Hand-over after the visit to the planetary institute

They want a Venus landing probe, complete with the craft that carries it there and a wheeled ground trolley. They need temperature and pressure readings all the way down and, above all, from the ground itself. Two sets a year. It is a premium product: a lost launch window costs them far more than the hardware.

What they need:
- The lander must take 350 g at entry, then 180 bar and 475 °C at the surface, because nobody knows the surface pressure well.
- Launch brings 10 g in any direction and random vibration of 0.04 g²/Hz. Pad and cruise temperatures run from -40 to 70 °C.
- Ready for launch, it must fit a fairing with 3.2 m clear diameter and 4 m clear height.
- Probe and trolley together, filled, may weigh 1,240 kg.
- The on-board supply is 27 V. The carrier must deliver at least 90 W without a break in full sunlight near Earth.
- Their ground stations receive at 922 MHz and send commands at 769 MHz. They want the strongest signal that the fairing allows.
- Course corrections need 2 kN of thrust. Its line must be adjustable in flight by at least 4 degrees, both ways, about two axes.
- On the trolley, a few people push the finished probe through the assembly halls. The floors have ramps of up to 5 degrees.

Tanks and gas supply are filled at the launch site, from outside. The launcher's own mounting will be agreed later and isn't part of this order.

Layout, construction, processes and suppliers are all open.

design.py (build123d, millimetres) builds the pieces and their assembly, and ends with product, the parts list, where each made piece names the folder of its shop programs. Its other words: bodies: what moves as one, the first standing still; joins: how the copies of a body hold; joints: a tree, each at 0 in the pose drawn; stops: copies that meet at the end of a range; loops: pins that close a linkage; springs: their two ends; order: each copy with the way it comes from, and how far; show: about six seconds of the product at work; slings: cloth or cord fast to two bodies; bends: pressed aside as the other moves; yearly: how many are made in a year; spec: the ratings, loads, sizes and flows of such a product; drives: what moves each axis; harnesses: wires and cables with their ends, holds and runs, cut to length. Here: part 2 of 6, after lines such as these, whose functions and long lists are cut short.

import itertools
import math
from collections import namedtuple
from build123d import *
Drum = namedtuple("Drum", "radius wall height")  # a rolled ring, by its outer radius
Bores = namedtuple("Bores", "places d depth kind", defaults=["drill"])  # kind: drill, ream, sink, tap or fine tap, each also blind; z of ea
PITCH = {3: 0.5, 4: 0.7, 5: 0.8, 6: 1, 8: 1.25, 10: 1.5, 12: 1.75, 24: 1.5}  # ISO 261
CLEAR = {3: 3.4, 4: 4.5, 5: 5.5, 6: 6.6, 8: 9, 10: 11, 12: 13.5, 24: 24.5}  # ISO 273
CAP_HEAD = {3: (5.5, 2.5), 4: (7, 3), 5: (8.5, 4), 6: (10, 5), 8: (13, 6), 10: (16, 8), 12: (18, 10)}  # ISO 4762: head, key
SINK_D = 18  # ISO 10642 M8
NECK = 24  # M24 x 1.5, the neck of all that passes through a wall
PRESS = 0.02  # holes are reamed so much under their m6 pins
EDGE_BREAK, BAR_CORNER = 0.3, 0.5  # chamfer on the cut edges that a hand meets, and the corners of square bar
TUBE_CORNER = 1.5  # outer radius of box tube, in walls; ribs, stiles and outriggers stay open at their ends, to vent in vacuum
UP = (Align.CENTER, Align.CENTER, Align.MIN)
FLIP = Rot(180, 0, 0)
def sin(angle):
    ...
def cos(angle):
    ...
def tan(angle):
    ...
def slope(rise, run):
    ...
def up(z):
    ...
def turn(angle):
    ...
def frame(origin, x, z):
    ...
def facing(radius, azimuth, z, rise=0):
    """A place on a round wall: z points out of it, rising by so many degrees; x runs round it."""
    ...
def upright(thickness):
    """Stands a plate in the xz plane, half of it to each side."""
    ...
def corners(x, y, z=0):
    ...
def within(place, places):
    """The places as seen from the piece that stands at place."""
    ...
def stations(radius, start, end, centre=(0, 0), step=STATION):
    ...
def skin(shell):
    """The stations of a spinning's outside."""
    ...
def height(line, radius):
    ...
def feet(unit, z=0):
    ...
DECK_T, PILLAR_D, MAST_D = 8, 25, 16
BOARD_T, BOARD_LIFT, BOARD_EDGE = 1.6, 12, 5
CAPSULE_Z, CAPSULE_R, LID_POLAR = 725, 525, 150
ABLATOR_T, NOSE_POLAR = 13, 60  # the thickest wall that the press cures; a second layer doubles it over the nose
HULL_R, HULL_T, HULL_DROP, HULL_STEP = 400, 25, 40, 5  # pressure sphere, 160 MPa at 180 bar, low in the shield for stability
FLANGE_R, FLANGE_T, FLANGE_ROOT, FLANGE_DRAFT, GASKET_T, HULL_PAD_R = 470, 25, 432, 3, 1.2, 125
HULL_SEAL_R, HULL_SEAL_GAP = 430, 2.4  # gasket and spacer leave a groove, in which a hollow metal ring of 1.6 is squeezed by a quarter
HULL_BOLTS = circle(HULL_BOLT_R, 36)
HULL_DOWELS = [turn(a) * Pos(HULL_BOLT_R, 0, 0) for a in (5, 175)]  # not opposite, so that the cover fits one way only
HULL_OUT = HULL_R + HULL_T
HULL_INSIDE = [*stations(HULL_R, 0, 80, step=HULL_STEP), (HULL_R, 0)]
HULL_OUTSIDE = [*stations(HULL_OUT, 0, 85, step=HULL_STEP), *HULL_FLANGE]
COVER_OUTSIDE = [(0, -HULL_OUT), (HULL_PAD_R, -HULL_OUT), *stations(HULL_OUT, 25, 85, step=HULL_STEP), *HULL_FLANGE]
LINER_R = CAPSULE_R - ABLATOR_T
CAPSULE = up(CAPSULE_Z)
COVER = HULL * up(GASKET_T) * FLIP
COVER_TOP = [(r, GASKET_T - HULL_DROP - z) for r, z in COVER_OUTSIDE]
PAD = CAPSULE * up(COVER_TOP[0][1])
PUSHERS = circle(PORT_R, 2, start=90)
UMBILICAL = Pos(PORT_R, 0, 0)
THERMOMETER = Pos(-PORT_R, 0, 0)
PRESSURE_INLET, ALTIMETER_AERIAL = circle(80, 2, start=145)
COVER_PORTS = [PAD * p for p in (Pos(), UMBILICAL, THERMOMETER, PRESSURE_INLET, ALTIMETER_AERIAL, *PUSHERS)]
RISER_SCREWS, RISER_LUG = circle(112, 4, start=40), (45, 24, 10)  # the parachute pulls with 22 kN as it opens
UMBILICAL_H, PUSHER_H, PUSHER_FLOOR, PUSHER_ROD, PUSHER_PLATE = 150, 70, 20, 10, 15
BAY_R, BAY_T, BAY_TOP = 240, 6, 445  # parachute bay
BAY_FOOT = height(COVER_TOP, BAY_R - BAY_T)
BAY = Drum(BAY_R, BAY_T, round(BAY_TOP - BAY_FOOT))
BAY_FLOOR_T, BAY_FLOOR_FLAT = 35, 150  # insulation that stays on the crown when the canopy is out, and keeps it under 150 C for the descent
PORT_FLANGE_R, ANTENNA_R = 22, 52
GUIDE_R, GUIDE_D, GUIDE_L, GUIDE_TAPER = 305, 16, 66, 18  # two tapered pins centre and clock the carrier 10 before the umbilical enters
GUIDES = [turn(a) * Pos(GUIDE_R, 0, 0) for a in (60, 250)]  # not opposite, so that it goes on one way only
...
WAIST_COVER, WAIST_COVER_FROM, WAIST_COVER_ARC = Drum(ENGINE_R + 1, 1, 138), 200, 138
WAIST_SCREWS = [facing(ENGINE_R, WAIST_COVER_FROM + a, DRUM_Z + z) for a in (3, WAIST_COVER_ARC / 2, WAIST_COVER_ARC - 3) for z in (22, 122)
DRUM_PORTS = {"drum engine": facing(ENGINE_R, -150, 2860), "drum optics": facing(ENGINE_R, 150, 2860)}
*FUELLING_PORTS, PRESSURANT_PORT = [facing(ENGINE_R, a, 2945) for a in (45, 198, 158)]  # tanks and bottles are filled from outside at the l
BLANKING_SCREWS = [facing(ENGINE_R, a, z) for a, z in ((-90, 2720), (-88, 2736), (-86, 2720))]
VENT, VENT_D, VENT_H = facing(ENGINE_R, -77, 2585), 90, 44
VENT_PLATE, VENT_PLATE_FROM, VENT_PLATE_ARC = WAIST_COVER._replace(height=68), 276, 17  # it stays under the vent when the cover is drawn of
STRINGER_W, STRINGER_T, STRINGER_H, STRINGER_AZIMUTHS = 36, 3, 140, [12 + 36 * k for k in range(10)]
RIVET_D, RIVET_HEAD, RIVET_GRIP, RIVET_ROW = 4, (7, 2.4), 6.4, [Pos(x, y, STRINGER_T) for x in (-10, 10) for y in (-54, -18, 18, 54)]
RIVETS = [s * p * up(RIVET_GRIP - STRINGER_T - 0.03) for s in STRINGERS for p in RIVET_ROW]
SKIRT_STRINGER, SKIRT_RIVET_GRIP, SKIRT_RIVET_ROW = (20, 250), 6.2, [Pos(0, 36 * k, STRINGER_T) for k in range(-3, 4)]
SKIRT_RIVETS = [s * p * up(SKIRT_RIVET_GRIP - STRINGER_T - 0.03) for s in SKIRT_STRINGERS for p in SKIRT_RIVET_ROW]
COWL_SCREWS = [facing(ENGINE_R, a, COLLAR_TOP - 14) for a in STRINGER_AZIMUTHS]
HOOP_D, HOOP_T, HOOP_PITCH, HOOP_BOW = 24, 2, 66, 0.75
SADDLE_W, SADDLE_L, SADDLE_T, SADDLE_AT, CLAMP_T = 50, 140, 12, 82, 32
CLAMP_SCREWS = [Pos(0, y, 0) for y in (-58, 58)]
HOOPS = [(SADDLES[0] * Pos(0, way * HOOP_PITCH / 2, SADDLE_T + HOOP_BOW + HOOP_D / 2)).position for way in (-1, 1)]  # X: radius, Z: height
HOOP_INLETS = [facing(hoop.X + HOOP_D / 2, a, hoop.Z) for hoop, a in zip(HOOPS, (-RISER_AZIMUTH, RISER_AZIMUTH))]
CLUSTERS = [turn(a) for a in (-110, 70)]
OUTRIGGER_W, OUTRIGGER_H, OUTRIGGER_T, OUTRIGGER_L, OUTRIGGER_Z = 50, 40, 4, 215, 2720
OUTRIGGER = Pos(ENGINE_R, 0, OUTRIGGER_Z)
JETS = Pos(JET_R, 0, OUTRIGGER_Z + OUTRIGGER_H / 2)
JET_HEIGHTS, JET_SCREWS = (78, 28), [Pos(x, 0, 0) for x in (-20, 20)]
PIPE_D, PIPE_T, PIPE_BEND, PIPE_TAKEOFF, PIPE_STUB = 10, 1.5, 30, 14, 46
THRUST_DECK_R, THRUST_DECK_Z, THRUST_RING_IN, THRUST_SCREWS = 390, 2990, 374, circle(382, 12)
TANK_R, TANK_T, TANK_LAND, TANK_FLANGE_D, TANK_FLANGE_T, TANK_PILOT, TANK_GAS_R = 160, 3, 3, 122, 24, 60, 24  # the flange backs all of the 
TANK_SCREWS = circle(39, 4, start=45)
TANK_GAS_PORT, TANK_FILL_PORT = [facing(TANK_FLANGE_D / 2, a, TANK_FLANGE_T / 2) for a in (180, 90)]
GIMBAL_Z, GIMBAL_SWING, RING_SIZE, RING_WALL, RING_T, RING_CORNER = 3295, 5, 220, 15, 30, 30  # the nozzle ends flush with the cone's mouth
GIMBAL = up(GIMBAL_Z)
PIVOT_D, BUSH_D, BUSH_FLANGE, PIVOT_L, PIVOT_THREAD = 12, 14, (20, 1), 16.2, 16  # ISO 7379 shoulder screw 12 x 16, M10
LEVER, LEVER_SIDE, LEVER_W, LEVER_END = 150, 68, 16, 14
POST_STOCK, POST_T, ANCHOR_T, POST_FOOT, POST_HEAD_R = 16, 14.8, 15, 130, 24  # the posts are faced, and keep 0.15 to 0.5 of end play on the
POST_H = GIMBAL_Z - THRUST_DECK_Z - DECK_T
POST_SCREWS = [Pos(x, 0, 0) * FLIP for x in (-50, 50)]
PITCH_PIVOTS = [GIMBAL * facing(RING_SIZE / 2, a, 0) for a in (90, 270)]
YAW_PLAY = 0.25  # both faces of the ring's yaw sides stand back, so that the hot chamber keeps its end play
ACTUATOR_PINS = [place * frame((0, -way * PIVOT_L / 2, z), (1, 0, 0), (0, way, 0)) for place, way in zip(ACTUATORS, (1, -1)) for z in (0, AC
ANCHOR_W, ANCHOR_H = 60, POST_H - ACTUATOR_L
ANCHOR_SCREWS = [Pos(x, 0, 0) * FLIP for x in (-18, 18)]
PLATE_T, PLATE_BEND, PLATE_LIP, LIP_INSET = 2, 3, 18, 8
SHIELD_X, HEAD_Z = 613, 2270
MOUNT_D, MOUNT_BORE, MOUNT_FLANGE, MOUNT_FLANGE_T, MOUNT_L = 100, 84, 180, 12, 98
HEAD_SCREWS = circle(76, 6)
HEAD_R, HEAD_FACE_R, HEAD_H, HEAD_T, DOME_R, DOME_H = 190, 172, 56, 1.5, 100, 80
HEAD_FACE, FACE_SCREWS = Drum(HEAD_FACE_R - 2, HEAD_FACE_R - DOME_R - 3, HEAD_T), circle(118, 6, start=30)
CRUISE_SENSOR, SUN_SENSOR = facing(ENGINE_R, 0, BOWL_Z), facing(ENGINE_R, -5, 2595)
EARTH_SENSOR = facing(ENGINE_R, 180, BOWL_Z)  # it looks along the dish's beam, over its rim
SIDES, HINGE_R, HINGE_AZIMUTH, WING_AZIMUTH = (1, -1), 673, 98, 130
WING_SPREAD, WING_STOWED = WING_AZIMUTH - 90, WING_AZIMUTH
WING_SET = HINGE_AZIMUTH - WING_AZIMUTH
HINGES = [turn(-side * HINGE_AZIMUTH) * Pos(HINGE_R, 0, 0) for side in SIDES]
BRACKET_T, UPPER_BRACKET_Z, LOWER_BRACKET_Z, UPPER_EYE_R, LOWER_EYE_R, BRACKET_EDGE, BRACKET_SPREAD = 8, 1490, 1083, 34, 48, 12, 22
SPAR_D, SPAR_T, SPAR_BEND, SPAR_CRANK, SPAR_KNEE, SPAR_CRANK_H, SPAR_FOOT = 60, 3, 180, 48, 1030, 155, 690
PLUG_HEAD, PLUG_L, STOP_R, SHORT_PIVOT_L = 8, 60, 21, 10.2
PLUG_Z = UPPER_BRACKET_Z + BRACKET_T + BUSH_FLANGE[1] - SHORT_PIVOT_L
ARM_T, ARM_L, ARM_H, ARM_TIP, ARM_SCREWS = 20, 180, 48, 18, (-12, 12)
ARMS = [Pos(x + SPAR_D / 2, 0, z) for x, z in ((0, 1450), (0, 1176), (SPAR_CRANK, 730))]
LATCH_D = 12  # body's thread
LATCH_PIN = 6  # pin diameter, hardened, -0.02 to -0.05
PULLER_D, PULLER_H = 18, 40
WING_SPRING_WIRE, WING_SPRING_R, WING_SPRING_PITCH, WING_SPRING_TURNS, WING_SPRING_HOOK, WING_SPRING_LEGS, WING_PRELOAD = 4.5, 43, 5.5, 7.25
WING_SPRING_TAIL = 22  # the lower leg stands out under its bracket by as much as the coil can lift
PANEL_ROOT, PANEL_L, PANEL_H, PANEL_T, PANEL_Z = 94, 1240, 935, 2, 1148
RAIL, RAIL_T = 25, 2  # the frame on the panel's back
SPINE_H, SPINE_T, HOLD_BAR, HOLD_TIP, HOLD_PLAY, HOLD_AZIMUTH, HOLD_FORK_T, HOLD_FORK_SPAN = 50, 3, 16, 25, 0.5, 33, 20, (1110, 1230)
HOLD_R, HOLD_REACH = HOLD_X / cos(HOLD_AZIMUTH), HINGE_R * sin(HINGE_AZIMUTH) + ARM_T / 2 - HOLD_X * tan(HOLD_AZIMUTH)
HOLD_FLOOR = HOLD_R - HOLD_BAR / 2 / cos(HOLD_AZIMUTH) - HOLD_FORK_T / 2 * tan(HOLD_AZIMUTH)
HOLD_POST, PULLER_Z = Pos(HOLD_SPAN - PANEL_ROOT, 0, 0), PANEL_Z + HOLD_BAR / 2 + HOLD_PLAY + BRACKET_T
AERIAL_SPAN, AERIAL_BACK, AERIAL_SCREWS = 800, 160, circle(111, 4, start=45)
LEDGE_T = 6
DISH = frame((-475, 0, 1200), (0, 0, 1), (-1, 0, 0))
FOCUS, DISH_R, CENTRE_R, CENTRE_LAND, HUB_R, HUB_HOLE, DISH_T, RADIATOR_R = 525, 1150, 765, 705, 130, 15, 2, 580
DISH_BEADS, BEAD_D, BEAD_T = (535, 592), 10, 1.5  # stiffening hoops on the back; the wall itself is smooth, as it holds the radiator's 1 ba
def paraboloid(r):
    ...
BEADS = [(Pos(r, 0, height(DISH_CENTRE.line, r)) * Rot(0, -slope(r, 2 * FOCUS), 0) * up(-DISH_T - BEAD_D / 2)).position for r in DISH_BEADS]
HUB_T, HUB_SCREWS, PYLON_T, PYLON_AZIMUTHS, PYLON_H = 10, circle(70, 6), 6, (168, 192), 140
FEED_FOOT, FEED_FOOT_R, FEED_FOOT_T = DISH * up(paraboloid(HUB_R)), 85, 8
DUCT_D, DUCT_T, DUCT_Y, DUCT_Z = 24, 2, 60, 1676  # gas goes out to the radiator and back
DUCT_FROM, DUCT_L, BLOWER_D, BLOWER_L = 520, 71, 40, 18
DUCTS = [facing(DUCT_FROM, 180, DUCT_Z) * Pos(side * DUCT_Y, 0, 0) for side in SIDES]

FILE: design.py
RIB_COUNT, RIB_FIRST, RIB_D, RIB_T, RIB_TAIL, RIB_NECK, RIB_R, RIB_ARC, RIB_FOLD = 16, -5, 12, 1.5, 160, 25, 2400, 12, 60
FORK_W, FORK_H, FORK_T, FORK_L, RIB_LIFT, RIB_PLAY, RIB_STOP, RIB_PIN = 32, 24, 2, 48, 14, 0.3, 38, 4
RIM_SLOPE = slope(paraboloid(CENTRE_R) - paraboloid(CENTRE_LAND), CENTRE_R - CENTRE_LAND)
RIB_ROOT = frame((CENTRE_R, 0, paraboloid(CENTRE_R)), (cos(RIM_SLOPE), 0, sin(RIM_SLOPE)), (sin(RIM_SLOPE), 0, -cos(RIM_SLOPE))) * up(DISH_T + FORK_T + RIB_LIFT)
RIBS = [DISH * turn(RIB_FIRST + 360 * k / RIB_COUNT) * RIB_ROOT for k in range(RIB_COUNT)]
GORES = [DISH * turn(RIB_FIRST + 360 * (k + 0.5) / RIB_COUNT) for k in range(RIB_COUNT)]
FORK_Y = FORK_W / 2 - FORK_T - RIB_PLAY - RIB_D / 2
FORK_NOSE = (RIB_LIFT * cos(RIB_FOLD) - RIB_D / 2) / sin(RIB_FOLD) - FORK_T  # the folded rib lies on the end of the fork's back
RIB_FORK = Pos(0, FORK_Y, -RIB_LIFT - FORK_T)
RIB_PINS = [frame((x, FORK_Y - FORK_W / 2, z), (1, 0, 0), (0, 1, 0)) for x, z in ((0, 0), (-RIB_STOP, -(RIB_D + RIB_PIN) / 2))]
CORD_HOLE, CUTTER_SIZE, CUTTER_SIDE = 3, (44, 14, 16), DISH * turn(RIB_FIRST + 4.5 * 360 / RIB_COUNT)  # a cord through the ribs' tips holds them folded; it is cut and gone
CORD_CUTTER = CUTTER_SIDE * RIB_ROOT * Pos(-30, 0, -RIB_LIFT - FORK_T)
RIB_EYE = Pos(RIB_NECK, 0, -RIB_R) * Rot(0, RIB_ARC - 0.25, 0) * facing(RIB_D / 2, 90, RIB_R)
ARBOR_D, ARBOR_L = 17, 15
RIB_SPRING_WIRE, RIB_SPRING_R, RIB_SPRING_PITCH, RIB_SPRING_TURNS, RIB_SPRING_DIP, RIB_SPRING_HOOK, RIB_PRELOAD = 2, 11, 2.3, 5.5, 8, 4, 35  # 0.66 N m folded, 0.24 open
GORE_T, GORE_FROM, GORE_GAP = 0.5, 0.2, 0.5


def on_rib(angle):
    """(x, z) on the rib's front, so many degrees along its curve."""
    return RIB_NECK + (RIB_R - RIB_D / 2) * sin(angle), (RIB_R - RIB_D / 2) * cos(angle) - RIB_R


GORE_ARC = [(p.X * cos(180 / RIB_COUNT), p.Z) for p in ((RIB_ROOT * Pos(x, 0, z)).position for x, z in (on_rib(GORE_FROM), on_rib(RIB_ARC / 2), on_rib(RIB_ARC - 0.4)))]

# Bent wires: ("FEED", length), ("TURN", degrees), ("BEND", degrees, radius), ("COIL", degrees, radius, pitch)
BentWire = namedtuple("BentWire", "d start heading toward moves")


def wing_spring(side):
    rise = WING_SPRING_PITCH * side
    moves = [("FEED", WING_SPRING_TAIL + WING_SPRING_LEGS[0]), ("BEND", 90, WING_SPRING_HOOK), ("TURN", 90 * side), ("COIL", 360 * WING_SPRING_TURNS, WING_SPRING_R, rise), ("TURN", 90 * side), ("BEND", 90, WING_SPRING_HOOK), ("FEED", WING_SPRING_LEGS[1])]
    return BentWire(WING_SPRING_WIRE, (WING_SPRING_R, -side * WING_SPRING_HOOK, -WING_SPRING_TAIL), (0, 0, 1), (0, side, 0), moves)


WING_SPRINGS = [wing_spring(side) for side in SIDES]
SPRING_LEG_R = math.hypot(WING_SPRING_R, WING_SPRING_HOOK)
SPRING_SET = WING_SET + math.degrees(math.asin((ARM_T + WING_SPRING_WIRE) / 2 / SPRING_LEG_R)) - slope(WING_SPRING_HOOK, WING_SPRING_R) - 360 * WING_SPRING_TURNS  # the upper leg lies on the middle arm
RIB_SPRING_LEG = (RIB_SPRING_R * cos(RIB_SPRING_DIP) - (RIB_D + RIB_SPRING_WIRE) / 2) / sin(RIB_SPRING_DIP)
RIB_SPRING = BentWire(RIB_SPRING_WIRE, (-RIB_STOP - 6, 20.4, -RIB_SPRING_R), (1, 0, 0), (0, 0, 1), [("FEED", RIB_STOP + 6), ("COIL", 360 * RIB_SPRING_TURNS + RIB_SPRING_DIP, RIB_SPRING_R, RIB_SPRING_PITCH), ("FEED", RIB_SPRING_LEG - RIB_SPRING_HOOK), ("TURN", 90), ("BEND", 90, RIB_SPRING_HOOK), ("FEED", 9)])


def case_screws(units):
    return [place * foot for unit, places in units for place in places for foot in feet(unit)]


def board_holes(size):
    return corners(size[0] - 2 * BOARD_EDGE, size[1] - 2 * BOARD_EDGE) + [Pos()]


def through_wall(places, z, d, wall=SKIN_T, kind="drill"):
    return Bores(within(up(z), places), d, wall + 1, kind)


def tapped(places, top, d, thickness=DECK_T):
    """Tapped holes under places that lie on top of a deck."""
    return Bores(within(top * up(-thickness), places), d, thickness, "tap")


def lifted(places, z):
    return [p * up(z) for p in places]


FRAME_CASE_SCREWS = case_screws([(CAPSULE_BATTERY, CAPSULE_BATTERIES), (HEAT_STORE, HEAT_STORES)])
SHELF_CASE_SCREWS = case_screws([(CAPSULE_RADIO, CAPSULE_RADIOS), (INSTRUMENT, [ALTIMETER, BAROMETER]), (SWITCH_CASE, [ENTRY_SWITCH])])
LOW_CASE_SCREWS, TALL_CASE_SCREWS = case_screws([(LOW_CASE, LOW_UNITS)]), case_screws([(TALL_CASE, TALL_UNITS)])
COMMUTATOR_POSTS, TIMER_POSTS = [[place * p * up(-BOARD_LIFT) for p in board_holes(size)] for place, size in ((COMMUTATOR, COMMUTATOR_SIZE), (TIMER, TIMER_SIZE))]
REDUCER, REDUCER_BLOCK, REDUCER_SCREWS = Pos(-140, -45, BRACKET_T), (60, 64, 50), [Pos(x, 0, 0) for x in (-42, 42)]
REDUCERS = [hinge * up(LOWER_BRACKET_Z) * Pos(REDUCER.position.X, side * REDUCER.position.Y, BRACKET_T) for hinge, side in zip(HINGES, SIDES)]
CHARGE_PORT = facing(REDUCER_BLOCK[0] / 2 + 5, 0, 36)
LATCH_AZIMUTH = WING_SET + WING_SPREAD + 180
WAIST = Pos(WAIST_R, 0, WAIST_Z)
PORTS = {**BELT_PORTS, "dish": FLOOR_PORTS[1], **DRUM_PORTS}
FEEDTHROUGHS = {  # the plug that each kind takes, and its ports
    "Hermetic connector": ("M12 4", ["wing 1", "wing 2", "optics", "star", "drum optics"]), "Jet connector": ("M12 8", ["jets 1", "jets 2"]), "Engine connector": ("M17 17", ["engine", "drum engine"]),
    "Pyro connector": ("M17 8", ["pyro"]), "Coaxial connector": ("SMA", ["aerial 1", "aerial 2", "dish"]), "Battery isolator": ("M17 6", ["battery"]),
}
LOOM_HOLE = Pos(-215, -190, 0)  # in the thrust deck
DRUM_NECKS = [*DRUM_PORTS.values(), VENT, SUN_SENSOR, CRUISE_SENSOR, EARTH_SENSOR, *FUELLING_PORTS, PRESSURANT_PORT]
ORIGIN = [Pos()]

# What is drilled, reamed and tapped in a jig once a piece has its shape
HOLES = {
    "castor_pad": [Bores([Pos(CASTOR_R - PAD_IN, 0, PAD_T) * p for p in CASTOR_SCREWS], 10, PAD_T, "tap")],
    "cross_lug": [Bores([up(LUG_T)], 6 - PRESS, LUG_T, "ream")],
    "strap_shoe": [Bores([frame((0, SHOE_W / 2, 0), (1, 0, 0), (0, 1, 0))], 6.2, SHOE_W)],
    "strap_end": [Bores([up(END_H)], 12, 24, "blind tap")],
    "pressure_hull": [Bores(HULL_BOLTS, 12, FLANGE_T, "tap"), Bores(HULL_DOWELS, 6 - PRESS, FLANGE_T, "ream")],
    "hull_cover": [Bores(HULL_BOLTS, CLEAR[12], FLANGE_T), Bores([FLIP * p * FLIP for p in HULL_DOWELS], 6.4, FLANGE_T),
                   Bores(within(COVER, COVER_PORTS), NECK, 40, "tap"), Bores(within(COVER, [PAD * p for p in RISER_SCREWS]), 12, 18, "blind tap")],
    "parachute_lid": [Bores([UMBILICAL * up(CAPSULE_R)], NECK + 1, 30), Bores(lifted(PUSHERS, CAPSULE_R), PUSHER_ROD + 0.1, 30)],
    "upper_heat_shield": [Bores(lifted(GUIDES, GUIDE_BUSH_TOP + 1), GUIDE_BUSH_D + 0.2, 40)],
    "upper_insulation": [Bores(lifted(GUIDES, GUIDE_BUSH_TOP), GUIDE_BUSH_D + 0.2, GUIDE_BUSH_L, "blind")],
    "guide_bush": [Bores([up(GUIDE_BUSH_L)], GUIDE_D + 0.5, 44, "blind")],
    "guide_pin": [Bores([FLIP], 8, 14, "blind tap")],
    "bay_floor": [*[Bores(lifted(places, COVER_TOP[0][1] + BAY_FLOOR_T), d, BAY_FLOOR_T) for places, d in (([*PUSHERS, ALTIMETER_AERIAL], 2 * PUSHER_PLATE + 1), ([UMBILICAL, *RISER_SCREWS], NECK + 1), ([THERMOMETER, PRESSURE_INLET], 13))],
                  Bores(within(CAPSULE, [p * FLIP for p in COVER_PORTS[1:]]), 2 * PORT_FLANGE_R + 1, 13, "blind")],
    "frame_ledge": [Bores(lifted(FRAME_SCREWS, FRAME_LEDGE_T), 8, FRAME_LEDGE_T, "tap")],
    "capsule_frame": [Bores(within(up(FRAME_Z), FRAME_CASE_SCREWS), 6, 10, "blind tap"), Bores([p * FLIP for p in DAMPER_SCREWS], 8, 14, "blind tap"),
                      Bores(lifted(FRAME_SCREWS + FRAME_PILLARS + ORIGIN, FRAME_T), CLEAR[8], FRAME_T)],
    "capsule_shelf": [Bores(within(up(SHELF_Z), places), d, depth, "blind tap") for places, d, depth in ((SHELF_CASE_SCREWS, 6, 10), (COMMUTATOR_POSTS, 3, 7))] + [Bores(lifted(FRAME_PILLARS, SHELF_T), CLEAR[8], SHELF_T)],
    "capsule_pillar": [Bores([FLIP, up(FRAME_PILLAR_H)], 8, 18, "blind tap")],
    "rack_pillar": [Bores([FLIP, up(RACK_PILLAR_H)], 8, 16, "blind tap")],
    "capsule_mast": [Bores([FLIP], 8, 18, "blind tap")],
    "rack_mast": [Bores([FLIP], 8, 16, "blind tap")],
    "skirt": [through_wall([on_skirt(*seat) for seat in BOTTLE_SEATS], WAIST_Z, NECK_D + 1), through_wall([*SKIRT_VENTS, FEEDER_HOLE], WAIST_Z, 22), through_wall(SKIRT_RIVETS, WAIST_Z, RIVET_D + 0.2), Bores(lifted(GUIDES, SKIN_T), CLEAR[8], SKIN_T)],
    "bottle_bearer": [Bores([bearer.inverse() * bottle for bearer, bottle in zip(BEARERS[2:4], SKIRT_BOTTLES[2:4])], CLEAR[12], BEARER_T)],
    "seat": [through_wall([p * Pos(0, RELAY_STUD - 8, 0) for p in RELAY_BOXES], WAIST_Z, CLEAR[8]), through_wall([SEAT_VENT], WAIST_Z, 16), Bores(GUIDES, CLEAR[8], SKIN_T)],
    "lock_rib": [Bores(within(WAIST * upright(LOCK_RIB_T), [LOCK * p for p in LOCK_SCREWS]), 6, 16, "blind tap")],
    "hold_down_fork": [Bores(within(WAIST * upright(HOLD_FORK_T), [Pos(HOLD_R, 0, PULLER_Z)]), LATCH_D, BRACKET_T, "fine tap")],
    "hold_down_post": [Bores([FLIP], 8, 17, "blind tap"), Bores([facing(HOLD_BAR / 2, 90, HOLD_REACH)], LATCH_PIN + 0.3, HOLD_BAR)],
    "wing_spine": [Bores([HOLD_POST * Pos(-RAIL, 0, 0) * side * up(SPINE_H / 2)], d, SPINE_T) for side, d in ((Pos(), CLEAR[8]), (FLIP, CAP_HEAD[8][0] + 1))],
    "lower_dome": [through_wall(FLOOR_PORTS, BARREL_Z, CLEAR[NECK])],
    "lower_barrel": [through_wall([FILL_PORT], BARREL_Z, CLEAR[NECK]), through_wall(lifted(DUCTS, 10), BARREL_Z, DUCT_D + 0.2, 10)],
    "belt": [through_wall([*BELT_PORTS.values(), *COUNTERS], BELT_Z, NECK, BELT.wall, "tap")],
    "spigot": [Bores(within(up(SPIGOT_Z), lifted(CLOSURE_SCREWS, SCREW_LAND - BUS_R)), 8, 10.5, "blind tap"), Bores(within(up(SPIGOT_Z), [stay * p for stay in STAYS for p in STAY_SCREWS[2:]]), 6, 12, "blind tap")],
    "closure_ring": [through_wall(CLOSURE_SCREWS, CLOSURE_Z, CLEAR[8], CLOSURE_RING.wall, "sink")],
    "upper_barrel": [through_wall([ION_TRAP], UPPER_Z, CLEAR[NECK]), through_wall([facing(BUS_R, 0, HEAD_Z)], UPPER_Z, MOUNT_D + 0.2, 10)],
    "rack_ring": [Bores(lifted(RACK_SCREWS, DECK_T), 8, DECK_T, "tap")],
    "lower_deck": [tapped(LOW_CASE_SCREWS, LOWER_DECK_TOP, 6), tapped([FAN * p for p in FAN_SCREWS], LOWER_DECK_TOP, 4)],
    "upper_deck": [tapped(TALL_CASE_SCREWS + [HAT * p for p in HAT_SCREWS] + [stay * p for stay in STAYS for p in STAY_SCREWS[:2]], UPPER_DECK_TOP, 6), tapped(TIMER_POSTS, UPPER_DECK_TOP, 3)],
    "bottle_neck": [Bores([FLIP], 12, 14.5, "blind tap"), Bores([up(NECK_H + BOTTLE_T)], 4, NECK_H + BOTTLE_T - NECK_PORT + 2, "blind"), Bores([BOTTLE_PORT], 3, NECK_D / 2, "blind")],
    "engine_ring": [Bores(lifted(ENGINE_SCREWS, MOUNT_T), 8, MOUNT_T, "tap")],
    "engine_drum": [through_wall(DRUM_NECKS, DRUM_Z, CLEAR[NECK]), through_wall(WAIST_SCREWS, DRUM_Z, 3, kind="tap"), through_wall(BLANKING_SCREWS, DRUM_Z, 5, kind="tap")],
    "waist_cover": [through_wall(lifted(WAIST_SCREWS, WAIST_COVER.wall), DRUM_Z, CLEAR[3] + 0.4)],
    "vent_plate": [through_wall([VENT * up(VENT_PLATE.wall)], DRUM_Z, NECK + 1)],
    "collar": [through_wall(COWL_SCREWS, COLLAR_Z, CLEAR[3] + 0.4), through_wall(RIVETS, COLLAR_Z, RIVET_D + 0.2)],
    "engine_cowl": [through_wall(lifted(COWL_SCREWS, -SKIN_T), CONE_Z, 3, kind="tap")],
    "pipe_saddle": [Bores(lifted(CLAMP_SCREWS, SADDLE_T), 6, SADDLE_T, "tap")],
    "pipe_clamp": [Bores(lifted(CLAMP_SCREWS, 6), CLEAR[6], 6)],
    **{name: [Bores([*[c * facing(hoop.X + HOOP_D / 2, PIPE_TAKEOFF, 0) for c in CLUSTERS], up(-hoop.Z) * inlet], 4, HOOP_T + 3)] for name, hoop, inlet in zip(("lower_hoop", "upper_hoop"), HOOPS, HOOP_INLETS)},
    "outrigger": [Bores(within(OUTRIGGER, [JETS * p for p in JET_SCREWS]), CLEAR[6], OUTRIGGER_T), Bores(within(OUTRIGGER, [JETS * p * up(-OUTRIGGER_H) * FLIP for p in JET_SCREWS]), 14, OUTRIGGER_T),
                  Bores([frame((x, OUTRIGGER_W / 2, 0), (1, 0, 0), (0, 1, 0)) for x in (30, 70, 110)], 18, OUTRIGGER_W)],
    "thrust_ring": [Bores(lifted(THRUST_SCREWS, DECK_T), 6, DECK_T, "tap")],
    "thrust_deck": [Bores(lifted(THRUST_SCREWS, DECK_T), CLEAR[6], DECK_T)],
    "spring_arbor": [Bores([up(ARBOR_L)], RIB_PIN + 0.2, ARBOR_L)],
    "feed_foot": [Bores([up(FEED_FOOT_T)], NECK, FEED_FOOT_T, "tap")],
    "tank_flange": [Bores([p * FLIP for p in TANK_SCREWS], 8, 14, "blind tap"), Bores([FLIP], 8, TANK_FLANGE_T + TANK_T),
                    Bores([Pos(-TANK_GAS_R, 0, TANK_FLANGE_T + TANK_T)], 4, TANK_FLANGE_T / 2 + TANK_T + 2, "blind"), Bores([TANK_GAS_PORT], 4, TANK_FLANGE_D / 2 - TANK_GAS_R, "blind"), Bores([TANK_FILL_PORT], 6, TANK_FLANGE_D / 2, "blind")],
    "gimbal_post": [Bores(within(upright(POST_T), POST_SCREWS), 8, 16, "blind tap"), Bores([Pos(0, POST_H, POST_T)], BUSH_D, POST_T, "ream")],
    "actuator_anchor": [Bores(within(upright(ANCHOR_T), ANCHOR_SCREWS), 8, 16, "blind tap"), Bores([Pos(0, ANCHOR_H, ANCHOR_T)], 10, ANCHOR_T, "tap")],
    "gimbal_ring": [Bores(within(GIMBAL, PITCH_PIVOTS), 10, RING_WALL, "tap"), Bores([facing(RING_SIZE / 2 - YAW_PLAY, a, 0) for a in (0, 180)], BUSH_D, RING_WALL - 2 * YAW_PLAY, "ream"), Bores(within(GIMBAL, ACTUATOR_PINS[1:3]), 10, LEVER_W, "tap")],
    "head_mount": [Bores(lifted(HEAD_SCREWS, MOUNT_L), 6, MOUNT_FLANGE_T, "tap")],
    "head_cowl": [Bores(lifted(FACE_SCREWS, HEAD_H + HEAD_T), CLEAR[5], HEAD_T)],
    "strut": [Bores(ORIGIN, 6, 12, "blind tap")],
    "upper_bracket": [Bores([up(BRACKET_T)], BUSH_D, BRACKET_T, "ream"), Bores([turn(LATCH_AZIMUTH) * Pos(STOP_R, 0, BRACKET_T)], LATCH_D, BRACKET_T, "fine tap")],
    "lower_bracket": [Bores([turn(SPRING_SET) * Pos(WING_SPRING_R, 1.3 - WING_SPRING_HOOK, BRACKET_T)], 7.2, BRACKET_T), Bores([REDUCER * p for p in REDUCER_SCREWS], 6, BRACKET_T, "tap")],
    "spar": [Bores(within(up(SPAR_FOOT), [arm * facing(0, 0, z) for arm in ARMS for z in ARM_SCREWS]), CLEAR[8], SPAR_D),
             Bores(within(up(SPAR_FOOT), [arm * facing(SPAR_D, 180, z) for arm in ARMS[1:] for z in ARM_SCREWS]), CAP_HEAD[8][0] + 1, 2 * SPAR_T)],
    "spar_plug": [Bores(ORIGIN, 10, 19, "blind tap"), Bores([Pos(STOP_R, 0, 0)], 6 - PRESS, 16, "blind ream"), Bores([Pos(-STOP_R, 0, 0)], LATCH_PIN + 0.4, 8, "blind"),
                  Bores(within(up(PLUG_Z), [ARMS[0] * facing(0, 0, z) for z in ARM_SCREWS]), CLEAR[8], SPAR_D)],
    "wing_arm": [Bores([Pos(-SPAR_D / 2, 0, 0) * facing(ARM_H / 2, 90, ARM_T / 2)], SPAR_D, ARM_H), Bores([frame((0, y, ARM_T / 2), (0, 1, 0), (-1, 0, 0)) for y in ARM_SCREWS], 8, 18, "blind tap")],
    "aerial_ledge": [Bores(lifted(AERIAL_SCREWS, LEDGE_T), 5, LEDGE_T, "tap")],
    "dish_hub": [Bores(lifted(HUB_SCREWS, HUB_T), 8, HUB_T, "tap")],
    "dish_centre": [Bores(lifted(HUB_SCREWS, paraboloid(HUB_R)), CLEAR[8], DISH_T), Bores(within(DISH, lifted(DUCTS, DUCT_L + 2)), DUCT_D + 0.2, 20)],
    **{name: [Bores([facing(bead.X + BEAD_D / 2, 90, 0)], 3, BEAD_T + 1)] for name, bead in zip(("inner_bead", "outer_bead"), BEADS)},
    "rib_fork": [Bores(within(RIB_FORK, lifted(RIB_PINS, FORK_W)), RIB_PIN - PRESS, FORK_W, "ream")],
    "rib": [Bores([frame((0, RIB_D / 2, 0), (1, 0, 0), (0, 1, 0))], RIB_PIN + 0.2, RIB_D), Bores([RIB_EYE], CORD_HOLE, RIB_D)],
}


def drill(holes):
    """Cuts the holes into the piece that is being built. Blind ones end in the drill's point."""
    for places, d, depth, kind in holes:
        core = d - PITCH[d] if kind == "blind tap" else d
        floor = depth + 2 * PITCH[d] if kind == "blind tap" else depth
        outline = [(0, 0.2), (d / 2, 0.2), (d / 2, -depth), (0, -depth)]
        if kind == "sink":
            outline[1:2] = [(SINK_D / 2 + 0.2, 0.2), (d / 2, (d - SINK_D) / 2)]
        if kind.startswith("blind"):
            outline[3:] = [(core / 2, -depth), (core / 2, -floor), (0, -floor - 0.3 * core)]
        tool = Solid.revolve(meridian(dict.fromkeys(outline)), 360, Axis.Z)
        add([tool.moved(place) for place in places], mode=Mode.SUBTRACT)


def meridian(points):
    return Face(Wire.make_polygon([(r, 0, z) for r, z in points]))


def wall_of(shell):
    return meridian([*shell.line, *reversed(skin(shell))])


def dressed_rim(shell, seated=False):
    """The stations of a spinning's rim with its edges broken, from the mandrel's side to the outside. seated: it stands on its inner edge, which stays."""
    (before, inner), (after, outer) = shell.line[-2:], skin(shell)[-2:]
    rim = [tuple(p + (q - p) * EDGE_BREAK / math.dist(a, b) for p, q in zip(a, b)) for a, b in ((inner, before), (inner, outer), (outer, inner), (outer, after))]
    return [inner, *rim[2:]] if seated else rim


def broken_ring(drum):
    """The section of a ring with its four edges broken."""
    inner, outer, top, edge = drum.radius - drum.wall, drum.radius, drum.height, EDGE_BREAK
    return [(inner, edge), (inner + edge, 0), (outer - edge, 0), (outer, edge), (outer, top - edge), (outer - edge, top), (inner + edge, top), (inner, top - edge)]


def sector(drum, start, end, low, high, beyond=0):
    inner, outer = drum.radius - drum.wall - beyond, drum.radius + beyond
    return Solid.revolve(meridian([(inner, low), (outer, low), (outer, high), (inner, high)]).rotate(Axis.Z, start), end - start, Axis.Z)


def strip_side(moves, thickness):
    """The edge of a strip that starts along +x: a number is a straight, (angle, inner radius) a bend toward +z."""
    place, sides = Location(), ([], [])
    for move in moves:
        if isinstance(move, tuple):
            centre = move[1] + thickness if move[0] > 0 else -move[1]
            steps = [place * up(centre) * Rot(0, -move[0] * share, 0) * up(-centre) for share in (0, 0.5, 1)]
        else:
            steps = [place, place * Pos(move, 0, 0)]
        for edges, z in zip(sides, (0, thickness)):
            points = [(step * up(z)).position for step in steps]
            edges.append(Edge.make_line(*points) if len(points) == 2 else Edge.make_three_point_arc(*points))
        place = steps[-1]
    return Face(Wire([*sides[0], *sides[1], *[Edge.make_line(end.position, (end * up(thickness)).position) for end in (Location(), place)]]))


def wire_solids(wire):
    place, solids = frame(wire.start, wire.toward, wire.heading), []
    for word, amount, *rest in wire.moves:
        section = Face(Wire.make_circle(wire.d / 2, Plane(place)))
        if word == "FEED":
            solids.append(Solid.make_cylinder(wire.d / 2, amount, Plane(place)))
            place = place * up(amount)
        elif word == "TURN":
            place = place * turn(amount)
        else:
            centre = place * frame((rest[0], 0, 0), (-1, 0, 0), (0, 1, 0))
            rise = rest[1] * amount / 360 if word == "COIL" else 0
            if word == "COIL":
                band = wire.d / 2 + 0.02
                solids.append(sector(Drum(rest[0] + band, 2 * band, 0), 0, 360, min(rise, 0) - band, max(rise, 0) + band).moved(centre * turn(45)))
            else:
                solids.append(Solid.revolve(section, amount, centre.z_axis))
            place = place * Pos(rest[0], rise, 0) * Rot(0, amount, 0) * Pos(-rest[0], 0, 0)
    return solids, place.position


# Connectors of the two boards: family and the net of each pin
DATA, JET_NETS = ["GND", "RS485_A", "RS485_B"], [f"JET{k}" for k in range(6)]
ENGINE_NETS = ["+27V_VALVES", "VALVES", "+27V_VALVES", "START", *[net for axis in ("PITCH", "YAW") for net in (f"{axis}_A", f"{axis}_B", f"{axis}_POT", "+5V", "GND")]]
FIRING_COILS, ARMING_COILS = ["FIRE1", "FIRE2", "DEPLOY"], ["ARM", "ENABLE"]

TIMER_PLUGS = {
    "J1": ("VH", ["+27V", "GND"]), "J2": ("VH", ["+27V", "GND"]), "J3": ("VH", ["+27V_CHARGE", "GND", None]),  # the empty way keeps the regulator's plug and the batteries' apart
    "J4": ("VH", ["+27V_GYRO", *DATA]), "J5": ("VH", ["+27V_RADIO", *DATA]), "J6": ("VH", ["+27V_UNITS", *DATA]),
    "J7": ("XH", ["+27V_SENSORS", *DATA]), "J8": ("XH", ["+27V_OPTICS", *DATA]), "J9": ("XH", ["+27V_CAPSULE", *DATA]), "J10": ("XH", ["+27V_FAN", "FAN"]),
    "J11": ("XH", ["+27V_JETS1", *2 * JET_NETS[:3]]), "J12": ("XH", ["+27V_JETS2", *2 * JET_NETS[3:]]),
    "J13": ("VH", ["+27V_PYRO", "GND", "+27V_ENGINE"]), "J14": ("XH", [*FIRING_COILS, *ARMING_COILS]), "J15": ("XH", ENGINE_NETS),
}
COMMUTATOR_PLUGS = {
    "J1": ("VH", ["+27V", "GND"]), "J2": ("VH", ["+27V", "GND"]), "J3": ("XH", ["+27V_TX", *DATA]), "J4": ("XH", ["+27V_GAUGES", *DATA]), "J5": ("XH", ["+27V_FANS", "GND"]),
    "J6": ("VH", ["+27V_LID", "LID"]), "J7": ("XH", ["+27V_CAPSULE", *DATA]), "J8": ("XH", ["HEAT", "GND"]),
}


# ---------------------------------------------------------------- shapes that several pieces share
def spinning(shell, holes=()):
    with BuildPart() as piece:
        revolve(wall_of(shell), Axis.Z)
        drill(holes)
    return piece.part


def dressed_spinning(shell, holes=(), seated=False):
    return turning([*shell.line[:-1], *dressed_rim(shell, seated), *reversed(skin(shell)[:-1])], holes)


def rolled(drum, holes=(), windows=()):
    with BuildPart() as piece:
        Cylinder(drum.radius, drum.height, align=UP)
        Cylinder(drum.radius - drum.wall, drum.height, align=UP, mode=Mode.SUBTRACT)
        for window in windows:
            add(sector(drum, *window, beyond=1), mode=Mode.SUBTRACT)
        drill(holes)
    return piece.part


def turning(outline, holes=()):
    with BuildPart() as piece:
        revolve(meridian(outline), Axis.Z)
        drill(holes)
    return piece.part


def round_plate(radius, thickness, openings=(), holes=()):
    """openings: (places, diameter) of what is cut together with the outline."""
    with BuildPart() as piece:
        with BuildSketch():
            Circle(radius)
            for places, d in openings:
                with Locations([(p.position.X, p.position.Y) for p in places]):
                    Circle(d / 2, mode=Mode.SUBTRACT)
        extrude(amount=thickness)
        drill(holes)
    return piece.part


def plate(outline, thickness, holes=()):
    with BuildPart() as piece:
        with BuildSketch():
            Polygon(*outline, align=None)
        extrude(amount=thickness, dir=(0, 0, 1))
        drill(holes)
    return piece.part


def pipe(points, d, wall, bend):
    with BuildPart() as piece:
        with BuildLine() as path:
            FilletPolyline(*points, radius=bend)
        with BuildSketch(Plane(points[0], z_dir=Vector(points[1]) - Vector(points[0]))):
            Circle(d / 2)
            Circle(d / 2 - wall, mode=Mode.SUBTRACT)
        sweep(path=path.wire())
    return piece.part


def hoop(radius, d, wall, arc=360, holes=()):
    with BuildPart() as piece:
        with BuildSketch(Plane.XZ):
            with Locations((radius, 0)):
                Circle(d / 2)
                Circle(d / 2 - wall, mode=Mode.SUBTRACT)
        revolve(axis=Axis.Z, revolution_arc=arc)
        drill(holes)
    return piece.part


def box_tube(width, high, wall, length, mitre=0, holes=()):
    """Along +x; mitred ends make the +y side the longer one."""
    over = width / 2 * tan(mitre)
    with BuildPart() as piece:
        with BuildSketch(Plane.YZ.offset(-over)):
            RectangleRounded(width, high, TUBE_CORNER * wall)
            RectangleRounded(width - 2 * wall, high - 2 * wall, (TUBE_CORNER - 1) * wall, mode=Mode.SUBTRACT)
        extrude(amount=length + 2 * over)
        if mitre:
            split(bisect_by=Plane((0, 0, 0), z_dir=(1, tan(mitre), 0)))
            split(bisect_by=Plane((length, 0, 0), z_dir=(-1, tan(mitre), 0)))
        drill(holes)
    return piece.part


def stringer(width, length, rivets):
    with BuildPart() as piece:
        Box(width, length, STRINGER_T, align=UP)
        with Locations(rivets):
            Hole(RIVET_D / 2 + 0.1)
    return piece.part


def lips(outline, edges):
    """Adds the rims that are folded back from these edges of a plate."""
    for k in edges:
        a, b = Vector(outline[k]), Vector(outline[(k + 1) % len(outline)])
        along = (b - a).normalized()
        side = strip_side([(-90, PLATE_BEND), PLATE_LIP], PLATE_T).moved(frame(a + along * LIP_INSET, (along.Y, -along.X, 0), (0, 0, 1)))
        add(Solid.extrude(side, along * ((b - a).length - 2 * LIP_INSET)))


# ---------------------------------------------------------------- trolley
SIDE_BEAM_L, CORNER_BEAM_L = [length - BEAM_W * tan(22.5) for length in (TROLLEY_SIDE, TROLLEY_CORNER)]


def make_side_beam():
    return box_tube(BEAM_W, BEAM_H, BEAM_T, SIDE_BEAM_L, 22.5)


def make_corner_beam():
    return box_tube(BEAM_W, BEAM_H, BEAM_T, CORNER_BEAM_L, 22.5)


def make_platform(edge_break=EDGE_BREAK):
    with BuildPart() as platform:
        with BuildSketch() as outline:
            Rectangle(2 * TROLLEY_HALF, 2 * TROLLEY_HALF)
            chamfer(outline.vertices(), TROLLEY_CORNER / math.sqrt(2))
            RegularPolygon(PLATFORM_HOLE, 8, major_radius=False, rotation=22.5, mode=Mode.SUBTRACT)
            with Locations(PLATFORM_DRAINS):
                Circle(CLEAR[6] / 2, mode=Mode.SUBTRACT)
        extrude(amount=PLATFORM_T)
        if edge_break:
            chamfer(platform.edges().filter_by(Plane.XY).filter_by(GeomType.LINE), edge_break)
    return platform.part


def make_castor_pad():
    deep, half = CORNER_R - PAD_IN, TROLLEY_CORNER / 2
    return plate([(0, -half - deep), (deep, -half), (deep, half), (0, half + deep)], PAD_T, HOLES["castor_pad"])


def make_cradle_ring():
    with BuildPart() as ring:
        add(rolled(CRADLE, windows=CRADLE_NOTCHES))
        outside = ring.faces().sort_by(SortBy.AREA)[-1]
        chamfer(outside.edges().filter_by_position(Axis.Z, CRADLE_FLOOR - 1, CRADLE.height - 1), EDGE_BREAK)
    return ring.part


def make_cradle_rim():
    return hoop(RIM_R, RIM_D, RIM_T, RIM_ARC)


def make_gusset():
    return plate([(0, 0), (GUSSET_L, 0), (GUSSET_L, 10), (15, GUSSET_H), (0, GUSSET_H)], GUSSET_T)


# ---------------------------------------------------------------- straps
def outer_edges(strip, width):
    """The long edges on the side away from the capsule."""
    outside = strip.faces().filter_by(lambda face: face.normal_at().Z < -0.5)
    return outside.edges().filter_by(lambda edge: edge.length > 2 * width)


def make_nose_cross():
    with BuildPart() as cross:
        for k in range(4):
            extrude(strip_side(CROSS_MOVES, STRAP_T).rotate(Axis.Z, 90 * k), CROSS_W / 2, both=True)
        chamfer(outer_edges(cross, CROSS_W), EDGE_BREAK)
        with Locations(CROSS_SCREWS):
            Hole(CLEAR[4] / 2)
    return cross.part


def make_cross_lug():
    nose = PIN_LIFT - 0.5
    with BuildPart() as lug:
        with BuildSketch():
            with BuildLine():
                Polyline((0, nose), (-5, PIN_LIFT), (-LUG_L, PIN_LIFT), (-LUG_L, 2), (0, -nose))
                ThreePointArc((0, -nose), (nose, 0), (0, nose))
            make_face()
        extrude(amount=LUG_T)
        drill(HOLES["cross_lug"])
    return lug.part


def make_strap():
    with BuildPart() as strap:
        extrude(strip_side(STRAP_MOVES, STRAP_T), STRAP_W / 2, both=True)
        chamfer(outer_edges(strap, STRAP_W), EDGE_BREAK)
        with BuildSketch():
            Polygon((0, STRAP_TIP / 2), (STRAP_TAPER, STRAP_W / 2), (0, STRAP_W / 2), align=None)
            mirror(about=Plane.XZ)
        extrude(amount=STRAP_T, both=True, mode=Mode.SUBTRACT)
        with Locations(STRAP_SCREWS):
            Hole(CLEAR[4] / 2, 2 * STRAP_T)
    return strap.part


def make_strap_shoe():
    with BuildPart() as shoe:
        with Locations((SHOE_L / 2 - SHOE_HEEL, 0, 0)):
            Box(SHOE_L, SHOE_W, 2 * PIN_LIFT)
        drill(HOLES["strap_shoe"])
    return shoe.part


def make_strap_end():
    with BuildPart() as end:
        Box(END_T, END_W, END_H, align=UP)
        Box(END_SLOT[0], END_W, END_SLOT[1], align=UP, mode=Mode.SUBTRACT)
        drill(HOLES["strap_end"])
    return end.part


# ---------------------------------------------------------------- capsule; each pair is (outside, inside), from the axis to the parting
LINER_STEP = 5
LOWER_SHIELD = stations(CAPSULE_R, 0, 90), stations(LINER_R, 0, 90, step=LINER_STEP)
UPPER_SHIELD = stations(CAPSULE_R, LID_POLAR, 90), stations(LINER_R, LID_POLAR, 90, step=LINER_STEP)
LID = stations(CAPSULE_R, 180, LID_POLAR), stations(LINER_R, 180, LID_POLAR, step=LINER_STEP)
NOSE_LAYER = [stations(r, 0, NOSE_POLAR, step=LINER_STEP) for r in (LINER_R, LINER_R - ABLATOR_T)]
LOWER_INSULATION = [*NOSE_LAYER[1], *stations(LINER_R, NOSE_POLAR, 90, step=LINER_STEP)], [*[(r, z - HULL_DROP) for r, z in HULL_OUTSIDE[:-2]], (FLANGE_R + 2, -FLANGE_T - HULL_DROP), (FLANGE_R + 6, 0)]
UPPER_INSULATION = UPPER_SHIELD[1], [*stations(HULL_OUT + 3, 145, 100, (0, GASKET_T - HULL_DROP), LINER_STEP), (HULL_OUT + 3, 0)]
PAD_H, FLOOR_EDGE = COVER_TOP[0][1], BAY_R - BAY_T - 0.5
FLOOR_TOP = [(BAY_FLOOR_FLAT, PAD_H + BAY_FLOOR_T), (FLOOR_EDGE - 1.5, BAY_FOOT + BAY_FLOOR_T + 7)]
BAY_FLOOR = ([(ANTENNA_R, PAD_H + BAY_FLOOR_T), *FLOOR_TOP, (FLOOR_EDGE, height(COVER_TOP, FLOOR_EDGE))],
             [(ANTENNA_R - 13, PAD_H + BAY_FLOOR_T), (ANTENNA_R + 0.5, PAD_H + 9), (ANTENNA_R + 1, PAD_H), *[p for p in COVER_TOP[1:] if p[0] < FLOOR_EDGE]])


def shell_between(outside, inside, holes=()):
    return turning([*outside, *reversed(inside)], holes)


def make_lower_heat_shield():
    return shell_between(*LOWER_SHIELD)


def make_upper_heat_shield():
    return shell_between(*UPPER_SHIELD, HOLES["upper_heat_shield"])


def make_parachute_lid():
    return shell_between(*LID, HOLES["parachute_lid"])


def make_lower_insulation():
    return shell_between(*LOWER_INSULATION)


def make_upper_insulation():
    return shell_between(*UPPER_INSULATION, HOLES["upper_insulation"])


def make_nose_ablator():
    return shell_between(*NOSE_LAYER)


def make_bay_floor():
    return shell_between(*BAY_FLOOR, HOLES["bay_floor"])


def make_guide_bush():
    return round_plate(GUIDE_BUSH_D / 2, GUIDE_BUSH_L, holes=HOLES["guide_bush"])


def make_pressure_hull():
    return shell_between(HULL_OUTSIDE, HULL_INSIDE, HOLES["pressure_hull"])


def make_hull_cover():
    return shell_between(COVER_OUTSIDE, HULL_INSIDE, HOLES["hull_cover"])


def make_hull_gasket():
    return round_plate(FLANGE_R - 2, GASKET_T, [(ORIGIN, 2 * HULL_SEAL_R + HULL_SEAL_GAP), (HULL_BOLTS, CLEAR[12]), (HULL_DOWELS, 7)])


def make_hull_spacer():
    return round_plate(HULL_SEAL_R - HULL_SEAL_GAP / 2, GASKET_T, [(ORIGIN, 2 * HULL_R + 4)])


def make_parachute_bay():
    return rolled(BAY)


def make_frame_ledge():
    return round_plate(LEDGE_R, FRAME_LEDGE_T, [(ORIGIN, 2 * LEDGE_IN)], HOLES["frame_ledge"])


def make_capsule_frame():
    return round_plate(FRAME_R, FRAME_T, holes=HOLES["capsule_frame"])


def make_capsule_shelf():
    return round_plate(SHELF_R, SHELF_T, [(ORIGIN, 2 * SHELF_HOLE), (FRAME_SCREWS, 20)], HOLES["capsule_shelf"])


def make_capsule_pillar():
    return round_plate(PILLAR_D / 2, FRAME_PILLAR_H, holes=HOLES["capsule_pillar"])


def make_capsule_mast():
    return round_plate(MAST_D / 2, CAPSULE_MAST_H, holes=HOLES["capsule_mast"])


def bare_board(size):
    with BuildPart() as board:
        with BuildSketch():
            Rectangle(*size)
            with Locations(board_holes(size)):
                Circle(1.6, mode=Mode.SUBTRACT)
        extrude(amount=BOARD_T)
    return board.part


def make_commutator_board():
    return bare_board(COMMUTATOR_SIZE)


# ---------------------------------------------------------------- skirt and gas bottles
NECK_OUTLINE = [(0, 0), (NECK_D / 2, 0), (NECK_D / 2, NECK_H), (NECK_PILOT / 2, NECK_H), (NECK_PILOT / 2, NECK_H + BOTTLE_T - 0.5), (NECK_PILOT / 2 - 0.5, NECK_H + BOTTLE_T), (0, NECK_H + BOTTLE_T)]
GUIDE_OUTLINE = [(0, 0), (GUIDE_D / 2, 0), (GUIDE_D / 2, GUIDE_L - GUIDE_TAPER), (2.5, GUIDE_L), (0, GUIDE_L)]


def waist_rib(front, low, high):
    """The outline of a rib that stands across the waist, from the waist's corner. front: the (r, z) of its free edge, upward."""
    points = [(FLARE - low, low), *front, (skirt_r(high), high), (skirt_r(WAIST_Z + RIB_NOTCH), WAIST_Z + RIB_NOTCH), (FLARE - WAIST_Z + RIB_NOTCH, WAIST_Z - RIB_NOTCH)]
    return [(r - WAIST_R, z - WAIST_Z) for r, z in points]


def make_skirt():
    return spinning(SKIRT, HOLES["skirt"])


def make_seat():
    return dressed_spinning(SEAT, HOLES["seat"])


def make_lock_rib():
    seat = [(LOCK * Pos(x - LOCK_DEEP / 2, 0, z)).position for x, z in ((LOCK_STEP, -14), (LOCK_STEP, 0), (0, 0), (0, LOCK_H))]
    return plate(waist_rib([(p.X, p.Z) for p in seat], *LOCK_RIB_SPAN), LOCK_RIB_T, HOLES["lock_rib"])


def make_hold_down_fork():
    front, low, high = HOLD_R + 16, *[PANEL_Z + side * (HOLD_BAR / 2 + HOLD_PLAY) for side in (-1, 1)]
    jaws = [(front, low - 12), (front, low - 3), (front - 7, low), (HOLD_FLOOR, low), (HOLD_FLOOR, high), (front - 7, high), (front, high + 3), (front, PULLER_Z), (HOLD_R - PULLER_D / 2 - 3, PULLER_Z)]
    return plate(waist_rib([*jaws, (skirt_r(HOLD_FORK_SPAN[1]) + 12, HOLD_FORK_SPAN[1])], *HOLD_FORK_SPAN), HOLD_FORK_T, HOLES["hold_down_fork"])


def make_skirt_stringer():
    return stringer(*SKIRT_STRINGER, SKIRT_RIVET_ROW)


def make_guide_pin():
    return turning(GUIDE_OUTLINE, HOLES["guide_pin"])


def make_bottle_bearer():
    with BuildPart() as bearer:
        Box(BEARER_W, BEARER_L, BEARER_T, align=UP)
        drill(HOLES["bottle_bearer"])
    return bearer.part


def make_lock_longeron():
    with BuildPart() as longeron:
        with BuildSketch():
            Polygon((0, 0), (LONGERON_L, 0), (LONGERON_L, LONGERON_TIP), (LONGERON_L - LONGERON_TAPER, LONGERON_DEEP), (0, LONGERON_DEEP), align=None)
            with Locations(((SKIRT_VENTS[0].position.Z - LONGERON_Z) / cos(SKIRT_LEAN), 0)):
                SlotOverall(*LONGERON_NOTCH, mode=Mode.SUBTRACT)
        extrude(amount=LOCK_RIB_T)
    return longeron.part


def make_bottle_base():
    return spinning(BOTTLE_BASE)


def make_bottle_cap():
    return spinning(BOTTLE_CAP)


def make_bottle_neck():
    return turning(NECK_OUTLINE, HOLES["bottle_neck"])


def make_guard_doubler():
    return round_plate(DOUBLER_R, DOUBLER_T)


def make_bottle_guard():
    return pipe(GUARD, GUARD_D, GUARD_T, GUARD_BEND)


# ---------------------------------------------------------------- bus
BOSS_OUTLINE = [(BOSS_BORE / 2, 0), (BOSS_D / 2, 0), (BOSS_D / 2, BOSS_H - 2), (BOSS_D / 2 - 2, BOSS_H), (BOSS_BORE / 2, BOSS_H)]


def hood_outline(d, length):
    return [(CLEAR[NECK] / 2, 0), (d / 2, 0), (d / 2, length - 1), (d / 2 - 1, length), (d / 2 - HOOD_WALL, length), (d / 2 - HOOD_WALL, HOOD_FLOOR), (CLEAR[NECK] / 2, HOOD_FLOOR)]


def make_lower_dome():
    return spinning(LOWER_DOME, HOLES["lower_dome"])


def make_lower_barrel():
    return rolled(LOWER_BARREL, HOLES["lower_barrel"])


def make_belt():
    return rolled(BELT, HOLES["belt"])


def make_spigot():
    with BuildPart() as spigot:
        add(rolled(SPIGOT))
        cuts = [(SCREW_LAND, CLOSURE_Z, UPPER_Z), (SEAL_LAND, LAND_STEP_Z, UPPER_Z), *[(SEAL_LAND - GROOVE_DEEP, z - GROOVE_W / 2, z + GROOVE_W / 2) for z in SEAL_HEIGHTS]]
        for radius, low, high in cuts:
            add(sector(Drum(BUS_R, BUS_R - radius, 0), 0, 360, low - SPIGOT_Z, high - SPIGOT_Z), mode=Mode.SUBTRACT)
        drill(HOLES["spigot"])
    return spigot.part


def make_closure_ring():
    return turning([*CLOSURE_BORE, (BUS_R, CLOSURE_RING.height), (BUS_R, 0)], HOLES["closure_ring"])


def make_closure_band():
    with BuildPart() as band:
        revolve(meridian(broken_ring(BAND)), Axis.Z, BAND_ARC)
    return band.part


def make_upper_barrel():
    return rolled(UPPER_BARREL, HOLES["upper_barrel"])


def make_upper_dome():
    return spinning(UPPER_DOME)


def make_hull_boss():
    return turning(BOSS_OUTLINE)


def make_boss_plug():
    return round_plate(*BOSS_PLUG)


def make_lifting_eye():
    with BuildPart() as eye:
        with BuildSketch():
            with Locations((0, EYE_D / 2)):
                Circle(EYE_D / 2)
                Rectangle(EYE_D, EYE_D / 2, align=(Align.CENTER, Align.MAX))
                Circle(EYE_HOLE / 2, mode=Mode.SUBTRACT)
        extrude(amount=EYE_T)
    return eye.part


def make_small_hood():
    return turning(hood_outline(*SMALL_HOOD))


def make_large_hood():
    return turning(hood_outline(*LARGE_HOOD))


def make_port_cover():
    return dressed_spinning(PORT_COVER)


def make_rack_ring():
    return round_plate(BUS_R - SKIN_T - 0.2, DECK_T, [(ORIGIN, 2 * RACK_RING_IN)], HOLES["rack_ring"])


def make_lower_deck():
    openings = [(RACK_SCREWS + RACK_PILLARS + ORIGIN, CLEAR[8]), (FLOOR_PORTS, 2 * LOWER_DECK_HOLE), ([turn(90 * k) * FAN for k in range(4)], FAN_BORE)]
    return round_plate(LOWER_DECK_R, DECK_T, openings, HOLES["lower_deck"])


def make_upper_deck():
    return round_plate(UPPER_DECK_R - 12, DECK_T, [(ORIGIN, 2 * UPPER_DECK_HOLE), (RACK_PILLARS, CLEAR[8])], HOLES["upper_deck"])


def make_deck_stay():
    with BuildPart() as stay:
        with BuildSketch():
            RectangleRounded(*STAY_SIZE[:2], 8)
            with Locations(STAY_SCREWS):
                Circle(CLEAR[6] / 2 + 0.2, mode=Mode.SUBTRACT)
        extrude(amount=STAY_SIZE[2])
    return stay.part


def make_rack_pillar():
    return round_plate(PILLAR_D / 2, RACK_PILLAR_H, holes=HOLES["rack_pillar"])


def make_rack_mast():
    return round_plate(MAST_D / 2, BUS_MAST_H, holes=HOLES["rack_mast"])


def make_timer_board():
    return bare_board(TIMER_SIZE)


def make_timer_cover():
    with BuildPart() as cover:
        extrude(strip_side(HAT_MOVES, HAT_T), HAT_W / 2, both=True)
        with Locations(HAT_SCREWS):
            Cylinder(CLEAR[6] / 2, HAT_T, align=UP, mode=Mode.SUBTRACT)
    return cover.part
